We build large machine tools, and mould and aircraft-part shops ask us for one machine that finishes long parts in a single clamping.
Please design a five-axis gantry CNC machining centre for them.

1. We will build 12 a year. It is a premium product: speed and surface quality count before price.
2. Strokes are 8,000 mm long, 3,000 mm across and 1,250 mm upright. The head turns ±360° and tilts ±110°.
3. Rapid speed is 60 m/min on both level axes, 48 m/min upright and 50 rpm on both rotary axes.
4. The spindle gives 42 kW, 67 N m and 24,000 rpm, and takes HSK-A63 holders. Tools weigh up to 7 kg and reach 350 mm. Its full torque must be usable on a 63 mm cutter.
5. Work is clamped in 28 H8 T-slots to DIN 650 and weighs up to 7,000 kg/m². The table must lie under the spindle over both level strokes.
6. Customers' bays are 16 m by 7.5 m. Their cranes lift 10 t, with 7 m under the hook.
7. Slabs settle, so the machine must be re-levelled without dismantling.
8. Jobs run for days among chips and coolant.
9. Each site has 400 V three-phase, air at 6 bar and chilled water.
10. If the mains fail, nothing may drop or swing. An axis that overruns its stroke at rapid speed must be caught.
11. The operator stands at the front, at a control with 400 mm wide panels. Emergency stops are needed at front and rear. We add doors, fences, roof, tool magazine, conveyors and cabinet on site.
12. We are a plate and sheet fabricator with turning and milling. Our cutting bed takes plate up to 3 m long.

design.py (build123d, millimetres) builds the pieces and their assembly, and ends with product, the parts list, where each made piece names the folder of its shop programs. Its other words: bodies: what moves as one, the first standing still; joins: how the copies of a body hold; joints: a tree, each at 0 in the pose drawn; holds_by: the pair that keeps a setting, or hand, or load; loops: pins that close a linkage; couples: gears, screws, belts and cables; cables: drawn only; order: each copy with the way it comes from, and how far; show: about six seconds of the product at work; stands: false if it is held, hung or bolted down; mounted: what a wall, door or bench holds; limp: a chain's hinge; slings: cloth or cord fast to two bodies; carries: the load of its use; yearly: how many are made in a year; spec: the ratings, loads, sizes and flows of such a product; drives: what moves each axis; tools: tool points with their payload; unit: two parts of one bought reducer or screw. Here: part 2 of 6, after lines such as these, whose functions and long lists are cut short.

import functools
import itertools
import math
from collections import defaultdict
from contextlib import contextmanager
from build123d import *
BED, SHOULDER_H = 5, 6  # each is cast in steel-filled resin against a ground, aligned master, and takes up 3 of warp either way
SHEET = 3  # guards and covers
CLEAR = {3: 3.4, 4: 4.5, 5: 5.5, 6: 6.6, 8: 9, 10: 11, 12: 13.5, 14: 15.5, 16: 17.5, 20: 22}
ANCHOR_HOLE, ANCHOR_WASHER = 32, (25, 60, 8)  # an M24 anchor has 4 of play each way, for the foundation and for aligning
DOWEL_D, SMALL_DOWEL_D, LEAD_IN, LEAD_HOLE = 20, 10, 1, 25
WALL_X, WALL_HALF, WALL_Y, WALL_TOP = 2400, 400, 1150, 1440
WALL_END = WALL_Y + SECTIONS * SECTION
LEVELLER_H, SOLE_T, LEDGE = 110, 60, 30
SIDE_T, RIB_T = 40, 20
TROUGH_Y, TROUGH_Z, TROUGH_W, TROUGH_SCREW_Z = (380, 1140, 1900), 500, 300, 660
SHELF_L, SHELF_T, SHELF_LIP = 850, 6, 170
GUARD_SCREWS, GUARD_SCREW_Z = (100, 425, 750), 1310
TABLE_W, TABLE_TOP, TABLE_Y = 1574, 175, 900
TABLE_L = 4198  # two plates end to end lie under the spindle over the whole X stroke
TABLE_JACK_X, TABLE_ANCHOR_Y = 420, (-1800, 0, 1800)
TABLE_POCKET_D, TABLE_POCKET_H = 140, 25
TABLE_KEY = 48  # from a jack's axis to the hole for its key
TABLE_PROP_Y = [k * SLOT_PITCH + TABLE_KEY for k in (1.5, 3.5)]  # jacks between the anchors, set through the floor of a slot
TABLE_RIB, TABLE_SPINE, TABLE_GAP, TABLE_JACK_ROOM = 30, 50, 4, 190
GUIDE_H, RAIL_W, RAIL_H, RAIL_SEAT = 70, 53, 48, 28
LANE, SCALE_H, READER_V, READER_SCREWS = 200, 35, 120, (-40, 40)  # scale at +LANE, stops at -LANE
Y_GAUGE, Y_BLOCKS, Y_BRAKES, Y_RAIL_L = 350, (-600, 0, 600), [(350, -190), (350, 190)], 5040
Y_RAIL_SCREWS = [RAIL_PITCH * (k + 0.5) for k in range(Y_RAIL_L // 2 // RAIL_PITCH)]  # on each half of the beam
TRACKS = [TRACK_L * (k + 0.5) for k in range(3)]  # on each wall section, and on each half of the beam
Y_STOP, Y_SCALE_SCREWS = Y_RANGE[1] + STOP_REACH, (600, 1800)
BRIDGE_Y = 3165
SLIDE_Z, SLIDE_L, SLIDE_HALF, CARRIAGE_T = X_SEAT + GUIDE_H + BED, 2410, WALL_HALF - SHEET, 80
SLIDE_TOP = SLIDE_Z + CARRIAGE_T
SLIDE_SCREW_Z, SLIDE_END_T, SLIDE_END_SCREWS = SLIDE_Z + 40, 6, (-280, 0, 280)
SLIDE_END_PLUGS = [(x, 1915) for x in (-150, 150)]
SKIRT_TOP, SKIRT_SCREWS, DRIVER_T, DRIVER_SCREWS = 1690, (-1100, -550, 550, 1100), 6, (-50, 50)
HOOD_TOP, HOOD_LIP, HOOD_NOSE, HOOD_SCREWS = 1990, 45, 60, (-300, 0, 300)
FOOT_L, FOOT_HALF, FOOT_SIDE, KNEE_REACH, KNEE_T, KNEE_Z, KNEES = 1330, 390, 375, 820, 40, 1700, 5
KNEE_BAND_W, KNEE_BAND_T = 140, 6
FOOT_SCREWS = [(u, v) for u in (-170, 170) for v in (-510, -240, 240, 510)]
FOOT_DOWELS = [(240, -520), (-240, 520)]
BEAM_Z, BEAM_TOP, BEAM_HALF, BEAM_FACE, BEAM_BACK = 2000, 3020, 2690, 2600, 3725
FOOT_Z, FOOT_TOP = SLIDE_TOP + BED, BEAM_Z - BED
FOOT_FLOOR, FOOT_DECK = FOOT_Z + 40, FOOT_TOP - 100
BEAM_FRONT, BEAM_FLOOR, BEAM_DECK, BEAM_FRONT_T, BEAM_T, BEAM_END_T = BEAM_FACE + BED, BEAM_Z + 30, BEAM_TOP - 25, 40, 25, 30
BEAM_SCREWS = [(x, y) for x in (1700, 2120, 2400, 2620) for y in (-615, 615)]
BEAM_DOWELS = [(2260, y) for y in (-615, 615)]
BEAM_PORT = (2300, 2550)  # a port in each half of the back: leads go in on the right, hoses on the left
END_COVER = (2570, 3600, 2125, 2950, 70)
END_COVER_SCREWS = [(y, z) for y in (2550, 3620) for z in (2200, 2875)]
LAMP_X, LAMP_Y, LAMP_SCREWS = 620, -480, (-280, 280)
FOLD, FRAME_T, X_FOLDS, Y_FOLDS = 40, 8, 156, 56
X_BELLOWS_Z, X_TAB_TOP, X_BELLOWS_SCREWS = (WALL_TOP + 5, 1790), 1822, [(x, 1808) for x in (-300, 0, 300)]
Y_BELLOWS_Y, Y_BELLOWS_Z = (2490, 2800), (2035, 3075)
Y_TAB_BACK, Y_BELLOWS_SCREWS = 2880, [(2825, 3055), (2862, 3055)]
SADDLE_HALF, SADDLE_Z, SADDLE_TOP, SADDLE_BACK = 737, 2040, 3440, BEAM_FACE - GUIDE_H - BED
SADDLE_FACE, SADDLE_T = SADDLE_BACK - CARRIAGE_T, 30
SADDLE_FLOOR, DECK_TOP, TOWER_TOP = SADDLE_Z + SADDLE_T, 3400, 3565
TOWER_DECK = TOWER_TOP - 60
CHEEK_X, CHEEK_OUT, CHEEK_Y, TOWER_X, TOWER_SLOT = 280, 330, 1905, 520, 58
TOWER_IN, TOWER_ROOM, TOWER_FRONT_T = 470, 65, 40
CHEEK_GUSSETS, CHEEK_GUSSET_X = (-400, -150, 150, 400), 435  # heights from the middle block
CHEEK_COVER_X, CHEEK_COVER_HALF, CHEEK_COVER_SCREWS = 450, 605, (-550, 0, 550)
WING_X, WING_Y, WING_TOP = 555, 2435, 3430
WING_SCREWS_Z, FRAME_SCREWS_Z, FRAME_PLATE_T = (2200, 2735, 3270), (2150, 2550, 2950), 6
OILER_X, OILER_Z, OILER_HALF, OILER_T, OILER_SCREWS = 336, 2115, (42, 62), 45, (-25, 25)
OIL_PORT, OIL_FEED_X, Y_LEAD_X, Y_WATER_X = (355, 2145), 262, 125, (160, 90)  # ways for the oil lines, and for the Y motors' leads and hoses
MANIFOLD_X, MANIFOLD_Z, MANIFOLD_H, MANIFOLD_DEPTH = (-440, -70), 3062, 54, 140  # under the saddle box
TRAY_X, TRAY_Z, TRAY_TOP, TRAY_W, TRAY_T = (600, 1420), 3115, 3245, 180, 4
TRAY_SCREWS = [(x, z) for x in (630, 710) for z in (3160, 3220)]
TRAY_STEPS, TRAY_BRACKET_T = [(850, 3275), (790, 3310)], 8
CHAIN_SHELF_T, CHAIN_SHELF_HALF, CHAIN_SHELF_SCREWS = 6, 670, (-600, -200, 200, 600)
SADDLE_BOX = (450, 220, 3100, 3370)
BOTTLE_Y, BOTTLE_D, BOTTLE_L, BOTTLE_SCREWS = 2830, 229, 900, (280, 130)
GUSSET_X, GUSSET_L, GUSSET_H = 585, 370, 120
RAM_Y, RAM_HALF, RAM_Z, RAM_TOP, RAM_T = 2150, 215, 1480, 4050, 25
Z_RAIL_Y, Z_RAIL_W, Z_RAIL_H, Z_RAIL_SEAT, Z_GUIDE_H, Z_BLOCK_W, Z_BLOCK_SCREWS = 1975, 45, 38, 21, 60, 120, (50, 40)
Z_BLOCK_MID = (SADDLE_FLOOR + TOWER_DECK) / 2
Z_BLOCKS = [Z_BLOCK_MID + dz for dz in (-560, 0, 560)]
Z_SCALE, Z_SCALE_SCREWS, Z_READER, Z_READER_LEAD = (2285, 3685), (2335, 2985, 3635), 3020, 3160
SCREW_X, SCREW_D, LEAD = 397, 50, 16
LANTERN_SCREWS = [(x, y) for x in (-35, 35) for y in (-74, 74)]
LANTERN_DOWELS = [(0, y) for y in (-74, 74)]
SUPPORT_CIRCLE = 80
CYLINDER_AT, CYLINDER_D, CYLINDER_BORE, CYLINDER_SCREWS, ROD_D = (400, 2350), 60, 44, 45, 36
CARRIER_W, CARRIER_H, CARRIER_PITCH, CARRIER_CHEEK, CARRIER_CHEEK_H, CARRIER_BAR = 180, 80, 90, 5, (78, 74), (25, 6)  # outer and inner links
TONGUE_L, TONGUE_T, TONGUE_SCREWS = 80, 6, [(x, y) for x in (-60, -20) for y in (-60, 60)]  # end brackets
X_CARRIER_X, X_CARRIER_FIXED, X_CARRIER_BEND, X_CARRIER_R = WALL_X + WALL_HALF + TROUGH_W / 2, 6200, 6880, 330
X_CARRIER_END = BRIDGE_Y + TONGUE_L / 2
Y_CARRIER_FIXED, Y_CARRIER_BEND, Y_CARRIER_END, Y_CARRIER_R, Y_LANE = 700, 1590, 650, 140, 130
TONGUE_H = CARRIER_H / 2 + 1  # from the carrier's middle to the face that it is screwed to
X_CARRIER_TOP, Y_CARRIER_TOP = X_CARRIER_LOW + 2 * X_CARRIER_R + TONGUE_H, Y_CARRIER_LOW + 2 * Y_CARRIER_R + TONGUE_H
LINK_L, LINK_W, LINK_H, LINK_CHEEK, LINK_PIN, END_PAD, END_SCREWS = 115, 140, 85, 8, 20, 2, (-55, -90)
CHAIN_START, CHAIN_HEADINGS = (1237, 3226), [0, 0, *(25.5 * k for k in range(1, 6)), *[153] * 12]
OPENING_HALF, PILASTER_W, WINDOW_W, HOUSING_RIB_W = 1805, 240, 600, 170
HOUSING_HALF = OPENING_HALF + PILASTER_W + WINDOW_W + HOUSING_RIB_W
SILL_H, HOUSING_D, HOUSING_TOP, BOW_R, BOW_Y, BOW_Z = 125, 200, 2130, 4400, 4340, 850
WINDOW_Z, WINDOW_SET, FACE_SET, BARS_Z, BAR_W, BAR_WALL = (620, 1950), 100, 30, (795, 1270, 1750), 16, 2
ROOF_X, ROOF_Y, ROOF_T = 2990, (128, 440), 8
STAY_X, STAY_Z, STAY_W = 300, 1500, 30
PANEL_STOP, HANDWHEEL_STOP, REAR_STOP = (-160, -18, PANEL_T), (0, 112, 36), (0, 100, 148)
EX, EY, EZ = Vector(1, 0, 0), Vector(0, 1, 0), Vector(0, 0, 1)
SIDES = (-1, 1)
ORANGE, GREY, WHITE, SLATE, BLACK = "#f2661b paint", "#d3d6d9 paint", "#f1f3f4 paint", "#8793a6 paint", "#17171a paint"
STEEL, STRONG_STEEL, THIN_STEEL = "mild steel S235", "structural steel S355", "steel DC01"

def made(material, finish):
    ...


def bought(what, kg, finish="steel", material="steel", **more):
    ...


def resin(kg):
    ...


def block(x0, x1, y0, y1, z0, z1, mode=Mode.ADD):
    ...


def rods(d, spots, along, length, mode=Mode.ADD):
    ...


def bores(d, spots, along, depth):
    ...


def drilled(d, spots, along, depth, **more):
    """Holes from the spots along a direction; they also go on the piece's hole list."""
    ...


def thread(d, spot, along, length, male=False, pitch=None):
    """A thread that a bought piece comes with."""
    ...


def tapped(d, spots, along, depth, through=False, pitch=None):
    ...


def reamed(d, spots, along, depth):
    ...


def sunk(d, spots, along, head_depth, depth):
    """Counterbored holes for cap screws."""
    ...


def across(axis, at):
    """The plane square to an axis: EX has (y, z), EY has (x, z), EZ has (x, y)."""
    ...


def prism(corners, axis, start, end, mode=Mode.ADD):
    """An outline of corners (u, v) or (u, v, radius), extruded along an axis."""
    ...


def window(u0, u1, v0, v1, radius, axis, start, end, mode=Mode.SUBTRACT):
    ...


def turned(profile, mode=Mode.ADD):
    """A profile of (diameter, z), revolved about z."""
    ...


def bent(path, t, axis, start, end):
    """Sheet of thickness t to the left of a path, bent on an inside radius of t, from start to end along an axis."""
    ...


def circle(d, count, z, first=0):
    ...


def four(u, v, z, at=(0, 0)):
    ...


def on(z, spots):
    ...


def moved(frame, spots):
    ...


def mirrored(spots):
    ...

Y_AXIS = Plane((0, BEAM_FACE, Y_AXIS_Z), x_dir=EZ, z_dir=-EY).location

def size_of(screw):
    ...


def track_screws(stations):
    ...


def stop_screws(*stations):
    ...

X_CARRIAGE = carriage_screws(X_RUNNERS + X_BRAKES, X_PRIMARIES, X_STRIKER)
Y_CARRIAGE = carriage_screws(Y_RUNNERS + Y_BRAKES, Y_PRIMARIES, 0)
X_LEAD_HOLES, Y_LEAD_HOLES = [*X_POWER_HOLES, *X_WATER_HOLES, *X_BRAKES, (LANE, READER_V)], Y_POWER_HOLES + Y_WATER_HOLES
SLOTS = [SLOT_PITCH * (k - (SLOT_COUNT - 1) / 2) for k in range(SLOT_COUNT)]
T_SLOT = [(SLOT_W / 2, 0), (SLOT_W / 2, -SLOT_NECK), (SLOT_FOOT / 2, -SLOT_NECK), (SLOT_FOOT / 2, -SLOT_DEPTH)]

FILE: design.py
TABLE_ANCHORS = [(s * TABLE_JACK_X, y) for s in SIDES for y in TABLE_ANCHOR_Y]
TABLE_JACK_Y = [*TABLE_ANCHOR_Y, *(s * y for s in SIDES for y in TABLE_PROP_Y)]
TABLE_JACKS = [Pos(s * TABLE_JACK_X, y, 0) * Rot(0, 0, 180 * (y < 0)) for s in SIDES for y in TABLE_JACK_Y]


@bought("cast iron T-slot floor plate 4200 x 1575, 7000 kg/m2: aged, top and jack seats planed to DIN 876, slots milled to DIN 650, 28 H8", 3720, "#b9bdc1 metal", "cast iron")
def make_table_plate():
    half_w, half_l = TABLE_W / 2, TABLE_L / 2
    jacks = [at.position for at in TABLE_JACKS]
    with BuildPart() as p:
        block(-half_w, half_w, -half_l, half_l, TABLE_GAP, TABLE_TOP)
        window(TABLE_RIB - half_w, half_w - TABLE_RIB, TABLE_RIB - half_l, half_l - TABLE_RIB, 12, EZ, TABLE_GAP, LEVELLER_H)
        for x, thick in ((-TABLE_JACK_X, TABLE_SPINE), (0, TABLE_RIB), (TABLE_JACK_X, TABLE_SPINE)):  # the ribs cross over the jacks
            block(x - thick / 2, x + thick / 2, -half_l, half_l, TABLE_GAP, LEVELLER_H)
        for y in TABLE_JACK_Y:
            block(-half_w, half_w, y - TABLE_RIB / 2, y + TABLE_RIB / 2, TABLE_GAP, LEVELLER_H)
        rods(TABLE_JACK_ROOM + 2 * TABLE_RIB, [at + EZ * TABLE_GAP for at in jacks], EZ, LEVELLER_H - TABLE_GAP)
        bores(TABLE_JACK_ROOM, jacks, EZ, LEVELLER_H)
        for y in SLOTS:
            prism([(y + u, TABLE_TOP + z) for u, z in T_SLOT] + [(y - u, TABLE_TOP + z) for u, z in T_SLOT[::-1]], EX, -half_w, half_w, Mode.SUBTRACT)
        bores(TABLE_POCKET_D, on(TABLE_TOP, TABLE_ANCHORS), -EZ, TABLE_POCKET_H)
        bores(ANCHOR_HOLE, on(TABLE_TOP, TABLE_ANCHORS), -EZ, TABLE_TOP - LEVELLER_H)
        bores(20, [moved(at, [(0, -TABLE_KEY, TABLE_TOP)])[0] for at in TABLE_JACKS], -EZ, TABLE_TOP - LEVELLER_H)
    return p.part


@bought("levelling jack 170, set from above with a key, M24", 11, "#1c3594 paint", "cast iron")
def make_table_jack():
    with BuildPart() as p:
        turned([(0, 0), (170, 0), (170, 25), (130, 35), (130, 80), (150, 80), (150, LEVELLER_H), (0, LEVELLER_H)])
        with BuildSketch(Plane.XY.offset(LEVELLER_H)):
            with Locations((0, -TABLE_KEY)):
                RegularPolygon(7, 6, major_radius=False)
        extrude(amount=-16, mode=Mode.SUBTRACT)
        tapped(24, [(0, 0, LEVELLER_H)], -EZ, 50)
    return p.part


# ---------------------------------------------------------------- front housings, each piece about its own middle in x


def bow(z, set_back=0):
    """y of the housing's face at height z."""
    return BOW_Y - math.sqrt((BOW_R - set_back) ** 2 - (z - BOW_Z) ** 2)


def bow_angle(z, set_back):
    return math.degrees(math.asin((z - BOW_Z) / (BOW_R - set_back)))


def rolled(x0, x1, set_back, z0, z1, t=SHEET, mode=Mode.ADD):
    """Sheet rolled to the housing's bow."""
    low, high = bow_angle(z0, set_back), bow_angle(z1, set_back)
    start = Plane(((x0 + x1) / 2, bow(z0, set_back), z0), x_dir=EX, z_dir=(0, math.sin(math.radians(low)), math.cos(math.radians(low))))
    with BuildSketch(start) as edge:
        Rectangle(abs(x1 - x0), t, align=(Align.CENTER, Align.MIN))
    revolve(edge.sketch, Axis((0, BOW_Y, BOW_Z), -EX), high - low, mode=mode)


def housing_face(side):
    """Pilaster, brow and apron in one, about the window's middle."""
    rolled(-side * (WINDOW_W / 2 + PILASTER_W), side * WINDOW_W / 2, FACE_SET, SILL_H + 1, HOUSING_TOP - 1)
    rolled(-side * WINDOW_W / 2, side * WINDOW_W, FACE_SET - 1, *WINDOW_Z, SHEET + 2, Mode.SUBTRACT)


@made(THIN_STEEL, ORANGE)
def make_left_housing_face():
    with BuildPart() as p:
        housing_face(-1)
    return p.part


@made(THIN_STEEL, ORANGE)
def make_right_housing_face():
    with BuildPart() as p:
        housing_face(1)
    return p.part


@made(THIN_STEEL, ORANGE)
def make_rib_face():
    with BuildPart() as p:
        rolled(-HOUSING_RIB_W / 2, HOUSING_RIB_W / 2, 0, SILL_H + 1, HOUSING_TOP - 1)
    return p.part


@made(THIN_STEEL, "#d5d3d8 paint")
def make_window_panel():
    with BuildPart() as p:
        rolled(-WINDOW_W / 2, WINDOW_W / 2, WINDOW_SET, WINDOW_Z[0] + 1, WINDOW_Z[1] - 1)
    return p.part


def housing_cheek(set_back):
    low, mid, high = [(bow(z, set_back + SHEET), z) for z in (SILL_H, BOW_Z, HOUSING_TOP)]
    with BuildSketch(Plane.YZ) as side:
        with BuildLine():
            ThreePointArc(low, mid, high)
            Polyline(high, (HOUSING_D, HOUSING_TOP), (HOUSING_D, SILL_H), low)
        make_face()
    extrude(side.sketch, SHEET / 2, both=True)


@made(THIN_STEEL, ORANGE)
def make_rib_cheek():
    with BuildPart() as p:
        housing_cheek(0)
    return p.part


@made(THIN_STEEL, ORANGE)
def make_pilaster_cheek():
    with BuildPart() as p:
        housing_cheek(FACE_SET)
    return p.part


@made(THIN_STEEL, ORANGE)
def make_window_ledge():
    with BuildPart() as p:
        block(-WINDOW_W / 2, WINDOW_W / 2, 0, WINDOW_SET - FACE_SET + SHEET, -SHEET / 2, SHEET / 2)
    return p.part


@made(STEEL, ORANGE)
def make_window_bar():
    with BuildPart() as p:
        for half, radius, mode in ((BAR_W / 2, 2 * BAR_WALL, Mode.ADD), (BAR_W / 2 - BAR_WALL, BAR_WALL, Mode.SUBTRACT)):
            window(-half, half, -half, half, radius, EX, -WINDOW_W / 2, WINDOW_W / 2, mode)
    return p.part


@made(THIN_STEEL, ORANGE)
def make_housing_back():
    with BuildPart() as p:
        block((OPENING_HALF - HOUSING_HALF) / 2, (HOUSING_HALF - OPENING_HALF) / 2, HOUSING_D, HOUSING_D + SHEET, SILL_H, HOUSING_TOP)
    return p.part


@made(STEEL, ORANGE)
def make_housing_stay():  # from the housing's back to the bellows shelf
    with BuildPart() as p:
        block(-STAY_W / 2, STAY_W / 2, HOUSING_D + SHEET, WALL_Y - SHELF_L, -STAY_W / 2, STAY_W / 2)
        tapped(10, [(0, WALL_Y - SHELF_L, 0)], -EY, 26)
    return p.part


@made(STEEL, ORANGE)
def make_housing_roof():
    with BuildPart() as p:
        window((OPENING_HALF - ROOF_X) / 2, (ROOF_X - OPENING_HALF) / 2, *ROOF_Y, 3, EZ, HOUSING_TOP, HOUSING_TOP + ROOF_T, Mode.ADD)
    return p.part


@made(THIN_STEEL, ORANGE)
def make_sill():
    with BuildPart() as p:
        bent([(HOUSING_D + 9, 0), (HOUSING_D + 9, SILL_H), (-6, SILL_H), (-6, 0)], SHEET, EX, -HOUSING_HALF / 2, HOUSING_HALF / 2)
    return p.part


# ---------------------------------------------------------------- bellows, cable carriers and chains


def bellows(outline, axis, start, end, folds, tab, screws):
    """Folds between two end frames, each with a tab for its screws; outline(a, b) gives the band from a to b under the crests."""
    step = (end - start - 2 * FRAME_T) / (2 * folds)
    depths = [(FOLD - 3) * (k % 2) for k in range(2 * folds + 1)]
    wires = [across(axis, start + FRAME_T + k * step) * Wire.make_polygon(outline(depth, depth + 3)) for k, depth in enumerate(depths)]
    add(Solid.make_loft(wires, ruled=True))
    for face, way in ((start, 1), (end, -1)):
        prism(outline(0, FOLD), axis, face, face + way * FRAME_T)
        window(*tab, 4, axis, face, face + way * FRAME_T, Mode.ADD)
        bores(CLEAR[6], [across(axis, face).from_local_coords(spot) for spot in screws], axis * way, FRAME_T)


def x_bellows(length):
    low, top = X_BELLOWS_Z

    def outline(a, b):
        sides = lambda d: [(d - WALL_HALF, low), (d - WALL_HALF, top - d), (WALL_HALF - d, top - d), (WALL_HALF - d, low)]
        return sides(a) + sides(b)[::-1]

    bellows(outline, EY, 0, length, X_FOLDS, (FOLD - WALL_HALF, WALL_HALF - FOLD, top - 10, X_TAB_TOP), X_BELLOWS_SCREWS)


SLIDE_REACH = SLIDE_L / 2 + SLIDE_END_T


@bought("folded way cover 800 x 345, front", 22, "#121212 fabric", "fabric")
def make_front_bellows():
    with BuildPart() as p:
        x_bellows(BRIDGE_Y - SLIDE_REACH - (WALL_Y - SHELF_L + SHELF_T))
    return p.part


@bought("folded way cover 800 x 345, rear", 26, "#121212 fabric", "fabric")
def make_rear_bellows():
    with BuildPart() as p:
        x_bellows(WALL_END + SHELF_L - SHELF_T - BRIDGE_Y - SLIDE_REACH)
    return p.part


def y_bellows():
    (front, back), (low, top) = Y_BELLOWS_Y, Y_BELLOWS_Z

    def outline(a, b):
        sides = lambda d: [(front + d, low), (front + d, top - d), (back, top - d)]
        return sides(a) + sides(b)[::-1]

    half = (BEAM_HALF - SADDLE_HALF - FRAME_PLATE_T) / 2
    bellows(outline, EX, -half, half, Y_FOLDS, (back - 10, Y_TAB_BACK, top - FOLD + 2, top - 2), Y_BELLOWS_SCREWS)
    for s in SIDES:
        for z in FRAME_SCREWS_Z:  # room for the screw heads of the saddle's plate
            block(s * half, s * (half - FRAME_T + 1), FRAME_SCREW_Y - 7, front + FOLD, z - 7, z + 7, Mode.SUBTRACT)


@bought("folded way cover 1040 x 310", 9, "#121212 fabric", "fabric")
def make_beam_bellows():
    with BuildPart() as p:
        y_bellows()
    return p.part


def carrier_link(pitch, outer, height):
    """Two cheeks from pin to pin, out to a half width, and a bar over and under the leads."""
    width, thick = CARRIER_BAR
    with BuildPart() as p:
        for s in SIDES:
            with BuildSketch(across(EY, s * outer)) as cheek:
                SlotCenterToCenter(pitch, height)
            extrude(cheek.sketch, CARRIER_CHEEK, dir=EY * -s)
            block(-width / 2, width / 2, -outer, outer, s * CARRIER_H / 2, s * (CARRIER_H / 2 - thick))
    return p.part


def carrier(radius, lower, upper):
    """A link chain that runs along +x from the origin, bends up and runs back."""
    length = lower + math.pi * radius + upper
    count = round(length / CARRIER_PITCH)

    def pin(s):
        angle = min(max(s - lower, 0) / radius, math.pi)
        return Vector(min(s, lower) + radius * math.sin(angle) - max(s - lower - math.pi * radius, 0), 0, radius * (1 - math.cos(angle)))

    pins = [pin(length * k / count) for k in range(count + 1)]
    links = [Plane((a + b) / 2, x_dir=b - a, z_dir=(b - a).cross(EY)).location for a, b in zip(pins, pins[1:])]
    for k, height in enumerate(CARRIER_CHEEK_H):
        with Locations(*links[k::2]):
            add(carrier_link(length / count, CARRIER_W / 2 - k * CARRIER_CHEEK, height))
    bores(LINK_PIN, [end - EY * CARRIER_W for end in (pins[0], pins[-1])], EY, 2 * CARRIER_W)


CARRIER = "energy chain 180 x 80 with end brackets, R330 on X and R140 on Y, its links stopped against sagging, free span 2.8 m at 15 kg/m"


@bought(CARRIER, 20, "black plastic", "PA6")
def make_x_carrier():  # spans 2.45 m at most, from the glide troughs to its bend
    with BuildPart() as p:
        carrier(X_CARRIER_R, X_CARRIER_BEND - X_CARRIER_FIXED, X_CARRIER_BEND - X_CARRIER_END)
    return p.part


@bought(CARRIER, 8, "black plastic", "PA6")
def make_y_carrier():
    with BuildPart() as p:
        carrier(Y_CARRIER_R, Y_CARRIER_BEND - Y_CARRIER_FIXED, Y_CARRIER_BEND - Y_CARRIER_END)
    return p.part


def end_bracket():
    """Its pins lie on the y axis, in the last link's cheeks, and its floor under them."""
    half = CARRIER_W / 2 - 2 * CARRIER_CHEEK - 0.2
    block(-TONGUE_L, 0, -half, half, -TONGUE_H, TONGUE_T - TONGUE_H)
    for s in SIDES:
        window(-TONGUE_L, LINK_PIN, -TONGUE_H, LINK_PIN, 3, EY, *sorted((s * half, s * (half - TONGUE_T))), Mode.ADD)
        rods(LINK_PIN, [(0, s * half, 0)], EY * s, CARRIER_W / 2 - half)


@bought(CARRIER, 1.2, "blackened steel")
def make_fixed_bracket():
    with BuildPart() as p:
        end_bracket()
        bores(CLEAR[6], on(-TONGUE_H, TONGUE_SCREWS), EZ, TONGUE_T)
    return p.part


@bought(CARRIER, 1.2, "blackened steel")
def make_driven_bracket():
    with BuildPart() as p:
        end_bracket()
        tapped(6, on(-TONGUE_H, TONGUE_SCREWS), EZ, TONGUE_T)
    return p.part


ENERGY_CHAIN = "energy chain 140 x 85, pitch 115"
LINK_GAP = LINK_H / 2 + 1.5


def link_cheeks(x0, x1, inner, outer, mode=Mode.ADD):
    """Both cheeks from the pin at x0 to the pin at x1."""
    for s in SIDES:
        with BuildSketch(across(EY, s * inner)) as cheek:
            SlotCenterPoint(((x0 + x1) / 2, 0), (x1, 0), LINK_H)
        extrude(cheek.sketch, outer - inner, dir=EY * s, mode=mode)


def link_frame(x0, x1, half=LINK_W / 2):
    """The cross bars, and the full thickness of the cheeks between them."""
    block(x0, x1, -half, half, -LINK_H / 2, LINK_H / 2)
    block(x0, x1, 2 * LINK_CHEEK - LINK_W / 2, LINK_W / 2 - 2 * LINK_CHEEK, 8 - LINK_H / 2, LINK_H / 2 - 8, Mode.SUBTRACT)


@bought(ENERGY_CHAIN, 0.35, "black plastic", "PA6")
def make_inner_link():
    with BuildPart() as p:
        link_cheeks(0, LINK_L, LINK_W / 2 - 2 * LINK_CHEEK, LINK_W / 2 - LINK_CHEEK - 0.2)
        link_frame(LINK_GAP, LINK_L - LINK_GAP)
        for s in SIDES:
            rods(LINK_PIN, [(x, s * LINK_W / 2, 0) for x in (0, LINK_L)], EY * -s, 2 * LINK_CHEEK)
    return p.part


@bought(ENERGY_CHAIN, 0.35, "black plastic", "PA6")
def make_outer_link():
    with BuildPart() as p:
        link_cheeks(0, LINK_L, LINK_W / 2 - LINK_CHEEK, LINK_W / 2)
        link_frame(LINK_GAP, LINK_L - LINK_GAP)
        bores(LINK_PIN + 0.2, [(x, -LINK_W, 0) for x in (0, LINK_L)], EY, 2 * LINK_W)
    return p.part


@bought(ENERGY_CHAIN, 0.45, "black plastic", "PA6")
def make_end_link():  # its pin on the origin
    with BuildPart() as p:
        link_cheeks(-LINK_L / 2, 0, LINK_W / 2 - LINK_CHEEK, LINK_W / 2)
        link_frame(10 - LINK_L, -LINK_GAP, LINK_W / 2 + END_PAD)
        bores(LINK_PIN + 0.2, [(0, -LINK_W, 0)], EY, 2 * LINK_W)
        for s in SIDES:
            tapped(8, [(x, s * (LINK_W / 2 + END_PAD), 0) for x in END_SCREWS], EY * -s, 2 * LINK_CHEEK + END_PAD)
    return p.part


def chain_links():
    """The places of the right Z chain's links in the plane y = 0: the fixed end, the links between, and the end on the ram."""
    at = Pos(CHAIN_START[0], 0, CHAIN_START[1])
    places = [at]
    for heading in CHAIN_HEADINGS:
        places.append(at * Rot(0, -heading, 0))
        at = Pos((places[-1] * Pos(LINK_L, 0, 0)).position)
    return places + [at * Rot(0, 180 - CHAIN_HEADINGS[-1], 0)]


LINKS = chain_links()
FIXED_END_SCREWS, RAM_END_SCREWS = [[(spot.X, spot.Z) for spot in moved(end, [(x, 0, 0) for x in END_SCREWS])] for end in (LINKS[0], LINKS[-1])]

# ---------------------------------------------------------------- slides and feet, about the slide's middle; the knees point along +x


@made(STRONG_STEEL, GREY)
def make_slide_plate():
    thick = SLIDE_TOP - SLIDE_Z
    with BuildPart() as p:
        block(-SLIDE_HALF, SLIDE_HALF, -SLIDE_L / 2, SLIDE_L / 2, SLIDE_Z, SLIDE_TOP)
        for screw, spots in X_CARRIAGE.items():
            drilled(CLEAR[size_of(screw)], on(SLIDE_TOP, spots), -EZ, thick)
        drilled(LEAD_HOLE, on(SLIDE_TOP, X_LEAD_HOLES), -EZ, thick)
        tapped(20, on(SLIDE_TOP, FOOT_SCREWS), -EZ, 44)
        reamed(DOWEL_D, on(SLIDE_TOP, FOOT_DOWELS), -EZ, 30)
        for s in SIDES:
            tapped(8, [(s * SLIDE_HALF, y, SLIDE_SCREW_Z) for y in SKIRT_SCREWS + DRIVER_SCREWS], EX * -s, 22)
            tapped(10, [(x, s * SLIDE_L / 2, SLIDE_SCREW_Z) for x in SLIDE_END_SCREWS], EY * -s, 26)
    return p.part


@made(THIN_STEEL, GREY)
def make_slide_skirt():
    with BuildPart() as p:
        block(-SHEET / 2, SHEET / 2, -SLIDE_L / 2, SLIDE_L / 2, WALL_TOP + 8, SKIRT_TOP)
        drilled(CLEAR[8], [(SHEET / 2, y, SLIDE_SCREW_Z) for y in SKIRT_SCREWS + DRIVER_SCREWS], -EX, SHEET)
    return p.part


HOOD_SCREW_Y = SLIDE_L / 2 - 35


@made(STEEL, WHITE)
def make_slide_end():  # the one at +y
    half, top = SLIDE_HALF - 5, HOOD_TOP - SHEET
    with BuildPart() as p:
        bent([(SLIDE_REACH, SLIDE_Z), (SLIDE_REACH, top), (SLIDE_L / 2 - 60, top)], SLIDE_END_T, EX, -half, half)
        drilled(CLEAR[10], [(x, SLIDE_REACH, SLIDE_SCREW_Z) for x in SLIDE_END_SCREWS], -EY, SLIDE_END_T)
        tapped(6, [(x, SLIDE_REACH, z) for x, z in X_BELLOWS_SCREWS + SLIDE_END_PLUGS], -EY, SLIDE_END_T, through=True)
        tapped(6, [(x, HOOD_SCREW_Y, top) for x in HOOD_SCREWS], -EZ, SLIDE_END_T, through=True)
    return p.part


def foot_hood():
    """Closes the slide between its end plate and the foot, at +y."""
    half, nose = WALL_HALF - 2 * SHEET - 2, SLIDE_REACH + HOOD_NOSE
    bent([(WALL_HALF, SKIRT_TOP), (WALL_HALF, HOOD_TOP), (-WALL_HALF, HOOD_TOP), (-WALL_HALF, SKIRT_TOP)], SHEET, EY, FOOT_L / 2 + 1, SLIDE_REACH)
    bent([(nose, HOOD_TOP - HOOD_LIP), (nose, HOOD_TOP), (FOOT_L / 2 + 1, HOOD_TOP)], SHEET, EX, -half, half)
    drilled(CLEAR[6], [(x, HOOD_SCREW_Y, HOOD_TOP) for x in HOOD_SCREWS], -EZ, SHEET)


@made(THIN_STEEL, ORANGE)
def make_foot_hood():
    with BuildPart() as p:
        foot_hood()
    return p.part


DRIVER_TONGUE_SCREWS = [(TROUGH_W / 2 + u, TONGUE_L / 2 + v) for v, u in TONGUE_SCREWS]


@made(STEEL, GREY)
def make_carrier_driver():  # reaches round the wall's ledge, down into the glide troughs
    out = LEDGE + 20
    with BuildPart() as p:
        bent([(0, SLIDE_SCREW_Z + 25), (0, WALL_TOP + out), (out, WALL_TOP), (out, X_CARRIER_TOP), (TROUGH_W - out, X_CARRIER_TOP)], DRIVER_T, EY, -70, 70)
        drilled(CLEAR[8], [(0, y, SLIDE_SCREW_Z) for y in DRIVER_SCREWS], EX, DRIVER_T)
        drilled(CLEAR[6], on(X_CARRIER_TOP, DRIVER_TONGUE_SCREWS), EZ, DRIVER_T)
    return p.part


def foot_sole(z0, z1):
    """With room for the slide's screw heads and leads."""
    reliefs = {(s * u, s * v) for spots in (*X_CARRIAGE.values(), X_LEAD_HOLES) for u, v in spots for s in SIDES if abs(v) < FOOT_L / 2}
    block(-FOOT_HALF, FOOT_HALF, -FOOT_L / 2, FOOT_L / 2, z0, z1)
    drilled(LEAD_HOLE, on(z1, sorted(reliefs)), -EZ, z1 - z0)
    drilled(CLEAR[20], on(z1, FOOT_SCREWS), -EZ, z1 - z0)
    reamed(DOWEL_D, on(z1, FOOT_DOWELS), -EZ, z1 - z0)


@resin(9)
def make_foot_bed():
    with BuildPart() as p:
        foot_sole(SLIDE_TOP, FOOT_Z)
    return p.part


@made(STRONG_STEEL, ORANGE)
def make_foot_base():
    with BuildPart() as p:
        foot_sole(FOOT_Z, FOOT_FLOOR)
    return p.part


@made(STRONG_STEEL, ORANGE)
def make_foot_side():
    with BuildPart() as p:
        block(-KNEE_T / 2, KNEE_T / 2, -FOOT_L / 2, FOOT_L / 2, FOOT_FLOOR, FOOT_DECK)
    return p.part


@made(STRONG_STEEL, ORANGE)
def make_foot_web():
    with BuildPart() as p:
        block(KNEE_T - FOOT_SIDE, FOOT_SIDE - KNEE_T, -KNEE_T / 2, KNEE_T / 2, FOOT_FLOOR, FOOT_DECK)
    return p.part


KNEE_EDGE = [(WALL_HALF + 10, KNEE_Z - 5), (KNEE_REACH - 15, FOOT_DECK - 15)]


@made(STRONG_STEEL, ORANGE)
def make_foot_knee():
    with BuildPart() as p:
        prism([(FOOT_SIDE, KNEE_Z - 5), *KNEE_EDGE, (KNEE_REACH - 15, FOOT_DECK), (FOOT_SIDE, FOOT_DECK)], EY, -KNEE_T / 2, KNEE_T / 2)
    return p.part


@made(STEEL, ORANGE)
def make_knee_band():  # lies across the knees, down from the top of their slant
    with BuildPart() as p:
        block(-KNEE_BAND_W, 0, -FOOT_L / 2, FOOT_L / 2, -KNEE_BAND_T, 0)
    return p.part


KNEE_PLUGS_AT = [(KNEE_REACH, FOOT_L * (k - 1.5) / (KNEES - 1) * 0.96, FOOT_TOP - 50) for k in range(KNEES - 1)]
FOOT_TOP_SCREWS, FOOT_TOP_DOWELS = [[(WALL_X - x, y) for x, y in spots] for spots in (BEAM_SCREWS, BEAM_DOWELS)]


def foot_deck(z0, z1):
    block(-FOOT_HALF, KNEE_REACH, -FOOT_L / 2, FOOT_L / 2, z0, z1)
    for s in SIDES:
        window(-280, 280, s * 60, s * 555, 50, EZ, z0, z1)


@made(STRONG_STEEL, ORANGE)
def make_foot_top():
    with BuildPart() as p:
        foot_deck(FOOT_DECK, FOOT_TOP)
        tapped(20, on(FOOT_TOP, FOOT_TOP_SCREWS), -EZ, 44)
        reamed(DOWEL_D, on(FOOT_TOP, FOOT_TOP_DOWELS), -EZ, 40)
        tapped(20, KNEE_PLUGS_AT, -EX, 42)  # for lifting eyes; blanked by screws
    return p.part

@resin(9)
def make_bridge_bed():  # between a foot and the beam, cast once the beam is level and square
    with BuildPart() as p:
        foot_deck(FOOT_TOP, BEAM_Z)
        block(-FOOT_HALF, WALL_X - BEAM_HALF, -FOOT_L / 2, FOOT_L / 2, FOOT_TOP, BEAM_Z, Mode.SUBTRACT)
        bores(CLEAR[20], on(FOOT_TOP, FOOT_TOP_SCREWS), EZ, BED)
        bores(DOWEL_D, on(FOOT_TOP, FOOT_TOP_DOWELS), EZ, BED)
    return p.part


# ---------------------------------------------------------------- beam: each long plate is two halves, for the laser's table is 3000 long


@made(STRONG_STEEL, "#59625f paint")
def make_beam_bottom():  # about the bridge's middle
    thick = BEAM_FLOOR - BEAM_Z
    with BuildPart() as p:
        block(0, BEAM_HALF, -FOOT_L / 2, FOOT_L / 2, BEAM_Z, BEAM_FLOOR)
        window(WALL_X - 280, WALL_X + 230, -450, 450, 50, EZ, BEAM_Z, BEAM_FLOOR)
        drilled(CLEAR[20], on(BEAM_FLOOR, BEAM_SCREWS), -EZ, thick)
        reamed(DOWEL_D, on(BEAM_FLOOR, BEAM_DOWELS), -EZ, thick)
        tapped(6, [(LAMP_X + dx, s * LAMP_Y, BEAM_Z) for dx in LAMP_SCREWS for s in SIDES], EZ, 18)
        drilled(12, [(LAMP_X - 100, s * LAMP_Y, BEAM_Z) for s in SIDES], EZ, thick)
    return p.part


def beam_front(side):
    """The half of the front plate at +x (1) or -x (-1), tapped for rails, track, scale and stop."""
    seat = lambda spots: moved(Y_AXIS, [(u, -side * v, -BED) for u, v in spots])
    block(0, side * BEAM_HALF, BEAM_FRONT, BEAM_FRONT + BEAM_FRONT_T, BEAM_FLOOR, BEAM_DECK)
    tapped(14, seat([(s * Y_GAUGE, v) for s in SIDES for v in Y_RAIL_SCREWS]), EY, 32)
    tapped(8, seat(track_screws(TRACKS)), EY, 20)
    tapped(6, seat([(LANE, v) for v in Y_SCALE_SCREWS]), EY, 16)
    tapped(16, seat(stop_screws(Y_STOP)), EY, 32)


@made(STRONG_STEEL, GREY)
def make_beam_front_left():
    with BuildPart() as p:
        beam_front(-1)
    return p.part


@made(STRONG_STEEL, GREY)
def make_beam_front_right():
    with BuildPart() as p:
        beam_front(1)
    return p.part


BRIDGE_BOX_SCREWS = [(BEAM_PORT[0] + dx, BEAM_PORT[1] + dz) for dx in (-280, 280) for dz in (-200, 200)]


@made(STRONG_STEEL, GREY)
def make_beam_back():  # about its mid-plane
    with BuildPart() as p:
        block(0, BEAM_HALF, -BEAM_T / 2, BEAM_T / 2, BEAM_FLOOR, BEAM_DECK)
        bores(360, [(BEAM_PORT[0], -BEAM_T, BEAM_PORT[1])], EY, 2 * BEAM_T)
        tapped(10, [(x, BEAM_T / 2, z) for x, z in BRIDGE_BOX_SCREWS], -EY, BEAM_T, through=True)
    return p.part


Y_FEED_X = Y_CARRIER_FIXED - 300
Y_TONGUE_SCREWS = [(Y_CARRIER_FIXED + u, Y_LANE + v) for u, v in TONGUE_SCREWS]


@made(STRONG_STEEL, GREY)
def make_beam_top():  # about the bridge's middle
    half = BRIDGE_Y - BEAM_FACE + 15
    with BuildPart() as p:
        block(0, BEAM_HALF, -half, half, BEAM_DECK, BEAM_TOP)
        window(Y_FEED_X - 120, Y_FEED_X + 180, Y_LANE - 90, Y_LANE + 90, 40, EZ, BEAM_DECK, BEAM_TOP)
        tapped(6, on(BEAM_TOP, Y_TONGUE_SCREWS), -EZ, 16)
    return p.part


@made(STRONG_STEEL, GREY)
def make_beam_rib():
    front, back = BEAM_FRONT + BEAM_FRONT_T, BEAM_BACK - BEAM_T
    with BuildPart() as p:
        block(-RIB_T / 2, RIB_T / 2, front, back, BEAM_FLOOR, BEAM_DECK)
        window(front + 200, back - 200, BEAM_FLOOR + 200, BEAM_DECK - 200, 150, EX, -RIB_T, RIB_T)
    return p.part


@made(STRONG_STEEL, SLATE)
def make_beam_end():  # about its mid-plane
    front, back, low, high, _ = END_COVER
    with BuildPart() as p:
        prism([(Y_BELLOWS_Y[0], BEAM_Z + 5), (BEAM_BACK + 20, BEAM_Z + 5), (BEAM_BACK + 20, BEAM_TOP + 15), (Y_TAB_BACK + 60, BEAM_TOP + 15),
               (Y_TAB_BACK, Y_BELLOWS_Z[1] + 5), (Y_BELLOWS_Y[0], Y_BELLOWS_Z[1] + 5)], EX, -BEAM_END_T / 2, BEAM_END_T / 2)
        window(front + 260, back - 100, low + 120, high - 120, 150, EX, -BEAM_END_T, BEAM_END_T)  # manhole
        tapped(8, [(BEAM_END_T / 2, y, z) for y, z in END_COVER_SCREWS], -EX, BEAM_END_T, through=True)
        tapped(6, [(BEAM_END_T / 2, y, z) for y, z in Y_BELLOWS_SCREWS], -EX, BEAM_END_T, through=True)
    return p.part


@made(THIN_STEEL, SLATE)
def make_beam_end_cover():  # from the end plate along +x
    front, back, low, high, depth = END_COVER
    edge = 2 * SHEET + 2
    with BuildPart() as p:
        bent([(SHEET, front - 35), (SHEET, front), (depth, front), (depth, back), (SHEET, back), (SHEET, back + 35)], SHEET, EZ, low + edge, high - edge)
        bent([(1, low), (depth, low), (depth, high), (1, high)], SHEET, EY, front + edge, back - edge)
        drilled(CLEAR[8], [(SHEET, y, z) for y, z in END_COVER_SCREWS], -EX, SHEET)
    return p.part


@bought("LED machine lamp 24 V 24 W, 600 long", 1.6, "#e6edf2 plastic", "aluminium")
def make_work_lamp():
    with BuildPart() as p:
        block(-300, 300, -45, 45, -5, 0)
        window(-40, 40, -32, 0, 10, EX, -262, 262, Mode.ADD)
        bores(CLEAR[6], [(x, 0, 0) for x in LAMP_SCREWS], -EZ, 5)
    return p.part


def box_ears(ears, screw):
    for x, y in ears:
        block(x - 35, x + 35, y - 20, y + 20, 0, 4)
    bores(CLEAR[screw], on(0, ears), EZ, 4)


def terminal_box(half_w, half_h, depth, ears, screw):
    """A steel box on the plane z = 0, with a flat ear at each screw."""
    window(-half_w, half_w, -half_h, half_h, 10, EZ, 0, depth, Mode.ADD)
    block(15 - half_w, half_w - 15, 15 - half_h, half_h - 15, depth, depth + 8)
    block(4 - half_w, half_w - 4, 4 - half_h, half_h - 4, 4, depth - 4, Mode.SUBTRACT)
    box_ears(ears, screw)


def manifold(half_w, half_h, depth, ears, screw):
    window(-half_w, half_w, -half_h, half_h, 4, EZ, 0, depth, Mode.ADD)
    box_ears(ears, screw)


WALL_BOX_HALF, WALL_BOX_EARS = 355, [(s * (TROUGH_Y[2] - TROUGH_Y[1]) / 2, 60) for s in SIDES]
BRIDGE_BOX_HALF, BRIDGE_BOX_EARS = (255, 250), [(x - BEAM_PORT[0], z - BEAM_PORT[1]) for x, z in BRIDGE_BOX_SCREWS]


@bought("connector box 710 x 400, 400 V, 700 A in all, with plugs to the cabinet and earth bar", 35, GREY)
def make_connector_box():
    with BuildPart() as p:
        terminal_box(WALL_BOX_HALF, 200, 250, WALL_BOX_EARS, 10)
        rods(70, [(x, -200, 125) for x in (-240, -120, 0, 120, 240)], -EY, 70)
    return p.part


@bought("manifold panel 710 x 180 for water, oil and air", 14, "aluminium", "aluminium")
def make_wall_manifold():
    with BuildPart() as p:
        manifold(WALL_BOX_HALF, 90, 100, WALL_BOX_EARS, 10)
    return p.part


@bought("terminal box 510 x 500, 400 V, 700 A in all, with earth bar", 26, GREY)
def make_bridge_box():
    with BuildPart() as p:
        terminal_box(*BRIDGE_BOX_HALF, 200, BRIDGE_BOX_EARS, 10)
    return p.part


@bought("manifold panel 510 x 500 for water, oil and air, with a quick vent for the rail brakes", 20, "aluminium", "aluminium")
def make_bridge_manifold():
    with BuildPart() as p:
        manifold(*BRIDGE_BOX_HALF, 100, BRIDGE_BOX_EARS, 10)
    return p.part


SADDLE_BOX_EARS = [(s * (SADDLE_BOX[0] + 25), dz) for s in SIDES for dz in (-100, 30)]
SADDLE_BOX_Z = (SADDLE_BOX[2] + SADDLE_BOX[3]) / 2
MANIFOLD_MID, MANIFOLD_HALF = sum(MANIFOLD_X) / 2, (MANIFOLD_X[1] - MANIFOLD_X[0]) / 2
MANIFOLD_EARS = [(s * (MANIFOLD_HALF + 20), 0) for s in SIDES]


@bought("terminal box 900 x 270, 400 V, 400 A in all, with earth bar", 28, GREY)
def make_saddle_box():
    with BuildPart() as p:
        terminal_box(SADDLE_BOX[0], SADDLE_BOX[3] - SADDLE_BOX_Z, SADDLE_BOX[1], [(x, -dz) for x, dz in SADDLE_BOX_EARS], 8)
    return p.part


@bought("manifold block 370 x 140 for water, oil and air, with a quick vent for the rail brakes", 7, "aluminium", "aluminium")
def make_saddle_manifold():
    with BuildPart() as p:
        manifold(MANIFOLD_HALF, MANIFOLD_H / 2, MANIFOLD_DEPTH, MANIFOLD_EARS, 8)
    return p.part


REAR_BOX_NAME, REAR_BOX_HALF = "rear operator box with door handle and two-channel stop switch, 24 V", (140, 220)


@bought(REAR_BOX_NAME, 9, WHITE)
def make_rear_stop_box():
    with BuildPart() as p:
        terminal_box(*REAR_BOX_HALF, 140, [(s * (GUARD_SCREWS[1] - GUARD_SCREWS[0]) / 2, 200) for s in SIDES], 6)
        button_hole(REAR_STOP)
    return p.part


@bought(REAR_BOX_NAME, 0.2, "black plastic", "PA6")
def make_rear_box_handle():  # on the side toward the table
    with BuildPart() as p:
        window(0, 160, 50, 90, 12, EX, REAR_BOX_HALF[0], REAR_BOX_HALF[0] + 45, Mode.ADD)
        block(REAR_BOX_HALF[0], REAR_BOX_HALF[0] + 30, 25, 135, 50, 90, Mode.SUBTRACT)
    return p.part


def button_hole(spot):
    """For a 22 mm stop button."""
    tapped(22, [spot], -EZ, 12, pitch=1.5)


MUSHROOM = [(28, 0), (28, 14), (42, 16), (42, 24), (30, 30), (0, 31)]


@bought("emergency stop button 40, two contacts 24 V", 0.03, "#d3161c plastic", "ABS")
def make_stop_button():
    with BuildPart() as p:
        turned([(0, -10), (22, -10), (22, 0), *MUSHROOM])
        thread(22, (0, 0, 0), -EZ, 10, male=True, pitch=1.5)
    return p.part


# ---------------------------------------------------------------- saddle: the side pieces are drawn at +x, and turn over for the other side

TOWER_FRONT, TOWER_REAR = RAM_Y - TOWER_ROOM - TOWER_FRONT_T, RAM_Y + TOWER_ROOM + SADDLE_T
WING = [(WING_X, TOWER_REAR), (SADDLE_HALF, WING_Y), (SADDLE_HALF, SADDLE_FACE), (CHEEK_X, SADDLE_FACE)]
TOWER = [(CHEEK_X, CHEEK_Y), (CHEEK_OUT, CHEEK_Y), (CHEEK_OUT, TOWER_FRONT), (TOWER_X, TOWER_FRONT), (TOWER_X, TOWER_REAR)]
WING_SCREW_X, WING_SCREW_Y, FRAME_SCREW_Y = TOWER_X + 20, SADDLE_FACE + 15, SADDLE_BACK - 20
CHEEK_MID, TOWER_SIDE_MID = (CHEEK_X + CHEEK_OUT) / 2, (TOWER_IN + TOWER_X) / 2
CHAIN_SHELF_SCREW_Z = SADDLE_TOP - 15
Z_READER_AT = Plane((0, SADDLE_FACE - GUIDE_H, Z_READER), x_dir=-EX, z_dir=EY).location


@made(STRONG_STEEL, GREY)
def make_saddle_back():
    with BuildPart() as p:
        block(-SADDLE_HALF, SADDLE_HALF, SADDLE_FACE, SADDLE_BACK, SADDLE_Z, SADDLE_TOP)
        for screw, spots in Y_CARRIAGE.items():
            drilled(CLEAR[size_of(screw)], moved(Y_AXIS, on(GUIDE_H + BED, spots)), -EY, CARRIAGE_T)
        drilled(LEAD_HOLE, moved(Y_AXIS, on(GUIDE_H + BED, Y_LEAD_HOLES)) + mirrored([(Y_LEAD_X, SADDLE_BACK, Z_READER_LEAD)]), -EY, CARRIAGE_T)
        drilled(CLEAR[6], [(0, SADDLE_BACK, Z_READER + v) for v in READER_SCREWS], -EY, CARRIAGE_T)
        drilled(14, [(0, SADDLE_BACK, Z_READER_LEAD), *mirrored([(x, SADDLE_BACK, MANIFOLD_Z) for x in (*Y_WATER_X, OIL_FEED_X)])], -EY, CARRIAGE_T)
        tapped(10, mirrored([(x, SADDLE_BACK, z) for x, z in TRAY_SCREWS]), -EY, 26)
        tapped(10, [(x, SADDLE_BACK, CHAIN_SHELF_SCREW_Z) for x in CHAIN_SHELF_SCREWS], -EY, 26)
        tapped(8, [(x, SADDLE_BACK, SADDLE_BOX_Z + dz) for x, dz in SADDLE_BOX_EARS] + [(MANIFOLD_MID + dx, SADDLE_BACK, MANIFOLD_Z) for dx, _ in MANIFOLD_EARS], -EY, 22)
        for s in SIDES:
            tapped(6, [(s * SADDLE_HALF, WING_SCREW_Y, z) for z in WING_SCREWS_Z], EX * -s, 18)
            tapped(6, [(s * SADDLE_HALF, FRAME_SCREW_Y, z) for z in FRAME_SCREWS_Z], EX * -s, 18)
    return p.part


@made(STRONG_STEEL, WHITE)
def make_guide_cheek():
    with BuildPart() as p:
        block(CHEEK_X, CHEEK_OUT, CHEEK_Y, TOWER_FRONT + TOWER_FRONT_T, SADDLE_FLOOR, TOWER_DECK)
        drilled(CLEAR[12], [(CHEEK_OUT, y, z) for at in Z_BLOCKS for y, z, _ in four(*Z_BLOCK_SCREWS, 0, (Z_RAIL_Y, at))], -EX, CHEEK_OUT - CHEEK_X)
        tapped(6, [(CHEEK_MID, CHEEK_Y, z + dz) for z in (OILER_Z, 2 * Z_BLOCK_MID - OILER_Z) for dz in OILER_SCREWS], EY, 18)
    return p.part


@made(STRONG_STEEL, GREY)
def make_cheek_gusset():  # about its mid-plane
    with BuildPart() as p:
        prism([(CHEEK_OUT, CHEEK_Y + 10), (CHEEK_OUT + 6, CHEEK_Y + 10), (CHEEK_GUSSET_X, TOWER_FRONT - 6), (CHEEK_GUSSET_X, TOWER_FRONT), (CHEEK_OUT, TOWER_FRONT)], EZ, -RIB_T / 2, RIB_T / 2)
    return p.part


@made(THIN_STEEL, GREY)
def make_cheek_cover():  # slants over the gussets and the blocks' screws
    with BuildPart() as p:
        bent([(TOWER_X - 10, TOWER_FRONT), (CHEEK_COVER_X, TOWER_FRONT), (CHEEK_OUT + 6, CHEEK_Y)], SHEET, EZ, Z_BLOCK_MID - CHEEK_COVER_HALF, Z_BLOCK_MID + CHEEK_COVER_HALF)
        drilled(CLEAR[6], [(TOWER_SIDE_MID, TOWER_FRONT, Z_BLOCK_MID + dz) for dz in CHEEK_COVER_SCREWS], -EY, SHEET)
    return p.part


@made(STRONG_STEEL, GREY)
def make_tower_front():  # about its mid-plane
    with BuildPart() as p:
        block(CHEEK_OUT, TOWER_IN, -TOWER_FRONT_T / 2, TOWER_FRONT_T / 2, SADDLE_FLOOR, TOWER_DECK)
        drilled(LEAD_HOLE, [(OIL_PORT[0], -TOWER_FRONT_T / 2, OIL_PORT[1])], EY, TOWER_FRONT_T)
    return p.part


@made(STRONG_STEEL, GREY)
def make_tower_side():
    with BuildPart() as p:
        block(TOWER_IN, TOWER_X, TOWER_FRONT, TOWER_REAR - SADDLE_T, SADDLE_FLOOR, TOWER_DECK)
        tapped(6, [(TOWER_SIDE_MID, TOWER_FRONT, Z_BLOCK_MID + dz) for dz in CHEEK_COVER_SCREWS], EY, 18)
    return p.part


@made(STRONG_STEEL, GREY)
def make_tower_rear():
    with BuildPart() as p:
        block(CHEEK_X, TOWER_X, TOWER_REAR - SADDLE_T, TOWER_REAR, SADDLE_FLOOR, TOWER_DECK)
    return p.part


@made(STRONG_STEEL, GREY)
def make_saddle_web():  # two of them close a box between a tower and the back
    with BuildPart() as p:
        block(CHEEK_X, CHEEK_X + SADDLE_T, TOWER_REAR, SADDLE_FACE, SADDLE_FLOOR, DECK_TOP - SADDLE_T)
    return p.part


def around_screw(spots):
    return moved(Pos(SCREW_X, RAM_Y, 0), spots)


@made(STRONG_STEEL, GREY)
def make_saddle_sole():
    with BuildPart() as p:
        prism(TOWER + WING, EZ, SADDLE_Z, SADDLE_FLOOR)
        bores(44, [(SCREW_X, RAM_Y, SADDLE_Z)], EZ, SADDLE_T)
        bores(CYLINDER_D + 4, [(*CYLINDER_AT, SADDLE_Z)], EZ, SADDLE_T)
        tapped(8, around_screw(circle(SUPPORT_CIRCLE, 4, SADDLE_Z, 45)), EZ, SADDLE_T, through=True)
        tapped(6, [(WING_SCREW_X, TOWER_REAR, SADDLE_Z + SADDLE_T / 2)], EY, 18)
    return p.part


@made(STRONG_STEEL, GREY)
def make_saddle_deck():
    with BuildPart() as p:
        prism([(CHEEK_X, TOWER_REAR)] + WING, EZ, DECK_TOP - SADDLE_T, DECK_TOP)
        bores(CYLINDER_D + 4, [(*CYLINDER_AT, DECK_TOP)], -EZ, SADDLE_T)
        tapped(10, four(CYLINDER_SCREWS, CYLINDER_SCREWS, DECK_TOP, CYLINDER_AT), -EZ, SADDLE_T, through=True)
        tapped(6, [(WING_SCREW_X, TOWER_REAR, DECK_TOP - SADDLE_T / 2)], EY, 18)
    return p.part


@made(STRONG_STEEL, GREY)
def make_tower_top():  # open toward the ram, so that the nut goes in from above
    end = SCREW_X + TOWER_SLOT + 4
    slot = [(CHEEK_X, RAM_Y + TOWER_SLOT), (end, RAM_Y + TOWER_SLOT, 10), (end, RAM_Y - TOWER_SLOT, 10), (CHEEK_X, RAM_Y - TOWER_SLOT)]
    with BuildPart() as p:
        prism(TOWER + [(CHEEK_X, TOWER_REAR)] + slot, EZ, TOWER_DECK, TOWER_TOP)
        tapped(12, around_screw(on(TOWER_TOP, LANTERN_SCREWS)), -EZ, TOWER_TOP - TOWER_DECK, through=True)
        reamed(SMALL_DOWEL_D, around_screw(on(TOWER_TOP, LANTERN_DOWELS)), -EZ, TOWER_TOP - TOWER_DECK)
    return p.part


WING_MID = (SADDLE_Z + WING_TOP) / 2
WING_FRONT_SCREWS = [SADDLE_Z + SADDLE_T / 2, DECK_TOP - SADDLE_T / 2]


@made(THIN_STEEL, GREY)
def make_wing_cover():
    heights = {z for at in WING_FRONT_SCREWS for z in (at, 2 * WING_MID - at)}
    with BuildPart() as p:
        bent([(SADDLE_HALF, SADDLE_FACE + 32), (SADDLE_HALF, WING_Y - 3), (WING_X + 3, TOWER_REAR), (TOWER_X + 6, TOWER_REAR)], SHEET, EZ, SADDLE_Z, WING_TOP)
        drilled(CLEAR[6], [(SADDLE_HALF, WING_SCREW_Y, z) for z in WING_SCREWS_Z], EX, SHEET)
        drilled(CLEAR[6], [(WING_SCREW_X, TOWER_REAR, z) for z in sorted(heights)], -EY, SHEET)
    return p.part


@made(STEEL, GREY)
def make_bellows_plate():  # about its mid-plane
    front, back, top = Y_BELLOWS_Y[0], Y_TAB_BACK, Y_BELLOWS_Z[1] + 5
    with BuildPart() as p:
        prism([(front, SADDLE_Z), (SADDLE_BACK, SADDLE_Z), (SADDLE_BACK, BEAM_TOP + 12, 10), (back, BEAM_TOP + 12), (back, top), (front, top)], EX, -FRAME_PLATE_T / 2, FRAME_PLATE_T / 2)
        drilled(CLEAR[6], [(FRAME_PLATE_T / 2, FRAME_SCREW_Y, z) for z in FRAME_SCREWS_Z], -EX, FRAME_PLATE_T)
        tapped(6, [(FRAME_PLATE_T / 2, y, z) for y, z in Y_BELLOWS_SCREWS], -EX, FRAME_PLATE_T, through=True)
    return p.part


TRAY_MID = sum(TRAY_X) / 2


@made(STEEL, SLATE)
def make_chain_tray():  # about its own middle in x
    half = TRAY_X[1] - TRAY_MID
    with BuildPart() as p:
        bent([(SADDLE_BACK, TRAY_TOP), (SADDLE_BACK, TRAY_Z), (SADDLE_BACK + TRAY_W, TRAY_Z), (SADDLE_BACK + TRAY_W, TRAY_Z + 50)], TRAY_T, EX, -half, half)
        for screw, spots in ((10, TRAY_SCREWS), (8, FIXED_END_SCREWS)):
            drilled(CLEAR[screw], mirrored([(x - TRAY_MID, SADDLE_BACK, z) for x, z in spots]), EY, TRAY_T)
    return p.part


@made(STEEL, SLATE)
def make_tray_bracket():  # backs the tray where it is screwed on; about its mid-plane
    (outer, step), (inner, top) = TRAY_STEPS
    with BuildPart() as p:
        prism([(TRAY_X[0], TRAY_Z + 15, 5), (outer, TRAY_Z + 15, 5), (outer, step, 5), (inner, step, 5), (inner, top, 5), (TRAY_X[0], top, 5)], EY, -TRAY_BRACKET_T / 2, TRAY_BRACKET_T / 2)
        drilled(CLEAR[10], [(x, -TRAY_BRACKET_T / 2, z) for x, z in TRAY_SCREWS], EY, TRAY_BRACKET_T)
    return p.part


CHAIN_SHELF_TOP = Y_CARRIER_TOP + CHAIN_SHELF_T
SHELF_PORT = (520, 2640)
SHELF_TONGUE_SCREWS = [(s * (Y_CARRIER_END + u), BRIDGE_Y + s * (Y_LANE + v)) for s in SIDES for u, v in TONGUE_SCREWS]


@made(STEEL, GREY)
def make_carrier_shelf():  # drives both Y carriers and bears the accumulator
    with BuildPart() as p:
        bent([(SADDLE_BACK, SADDLE_TOP), (SADDLE_BACK, Y_CARRIER_TOP), (BRIDGE_Y + Y_LANE + CARRIER_W / 2, Y_CARRIER_TOP)], CHAIN_SHELF_T, EX, -CHAIN_SHELF_HALF, CHAIN_SHELF_HALF)
        drilled(CLEAR[10], [(x, SADDLE_BACK, CHAIN_SHELF_SCREW_Z) for x in CHAIN_SHELF_SCREWS], EY, CHAIN_SHELF_T)
        drilled(CLEAR[6], on(Y_CARRIER_TOP, SHELF_TONGUE_SCREWS), EZ, CHAIN_SHELF_T)
        tapped(6, four(*BOTTLE_SCREWS, CHAIN_SHELF_TOP, (0, BOTTLE_Y)), -EZ, CHAIN_SHELF_T, through=True)
        bores(90, mirrored([(*SHELF_PORT, Y_CARRIER_TOP)]), EZ, CHAIN_SHELF_T)
    return p.part


@made(STEEL, GREY)
def make_shelf_gusset():  # about its mid-plane; its heel bears on the saddle's back
    y, z, clip = SADDLE_BACK, Y_CARRIER_TOP, 2.5 * CHAIN_SHELF_T
    with BuildPart() as p:
        prism([(y, z - GUSSET_H), (y + clip, z - GUSSET_H), (y + GUSSET_L, z - clip), (y + GUSSET_L, z), (y + clip, z), (y, z - clip)], EX, -CHAIN_SHELF_T / 2, CHAIN_SHELF_T / 2)
    return p.part


@bought("nitrogen bladder accumulator 20 l, 160 bar, with safety and shut-off block, on its clamps", 60, BLACK)
def make_accumulator():
    with BuildPart() as p:
        rods(BOTTLE_D, [(-BOTTLE_L / 2, 0, BOTTLE_D / 2 + 10)], EX, BOTTLE_L)
        fillet(p.edges().filter_by(GeomType.CIRCLE), 85)
        for s in SIDES:
            block(s * BOTTLE_SCREWS[0] - 20, s * BOTTLE_SCREWS[0] + 20, -BOTTLE_SCREWS[1] - 15, BOTTLE_SCREWS[1] + 15, 0, 6)
            block(s * BOTTLE_SCREWS[0] - 20, s * BOTTLE_SCREWS[0] + 20, -80, 80, 0, 65)
        bores(BOTTLE_D - 24, [(90 - BOTTLE_L / 2, 0, BOTTLE_D / 2 + 10)], EX, BOTTLE_L - 180)
        bores(CLEAR[6], four(*BOTTLE_SCREWS, 0), EZ, 6)
    return p.part


@bought("progressive oil distributor, 3 outlets, ported in its back", 1.2, "#eceef2 paint", "aluminium")
def make_oil_distributor():  # about its middle in z
    half_w, half_h = OILER_HALF
    with BuildPart() as p:
        block(OILER_X - half_w, OILER_X + half_w, CHEEK_Y - OILER_T, CHEEK_Y, -half_h, half_h)
        sunk(6, [(CHEEK_MID, CHEEK_Y - OILER_T, dz) for dz in OILER_SCREWS], EY, 7, OILER_T)
    return p.part
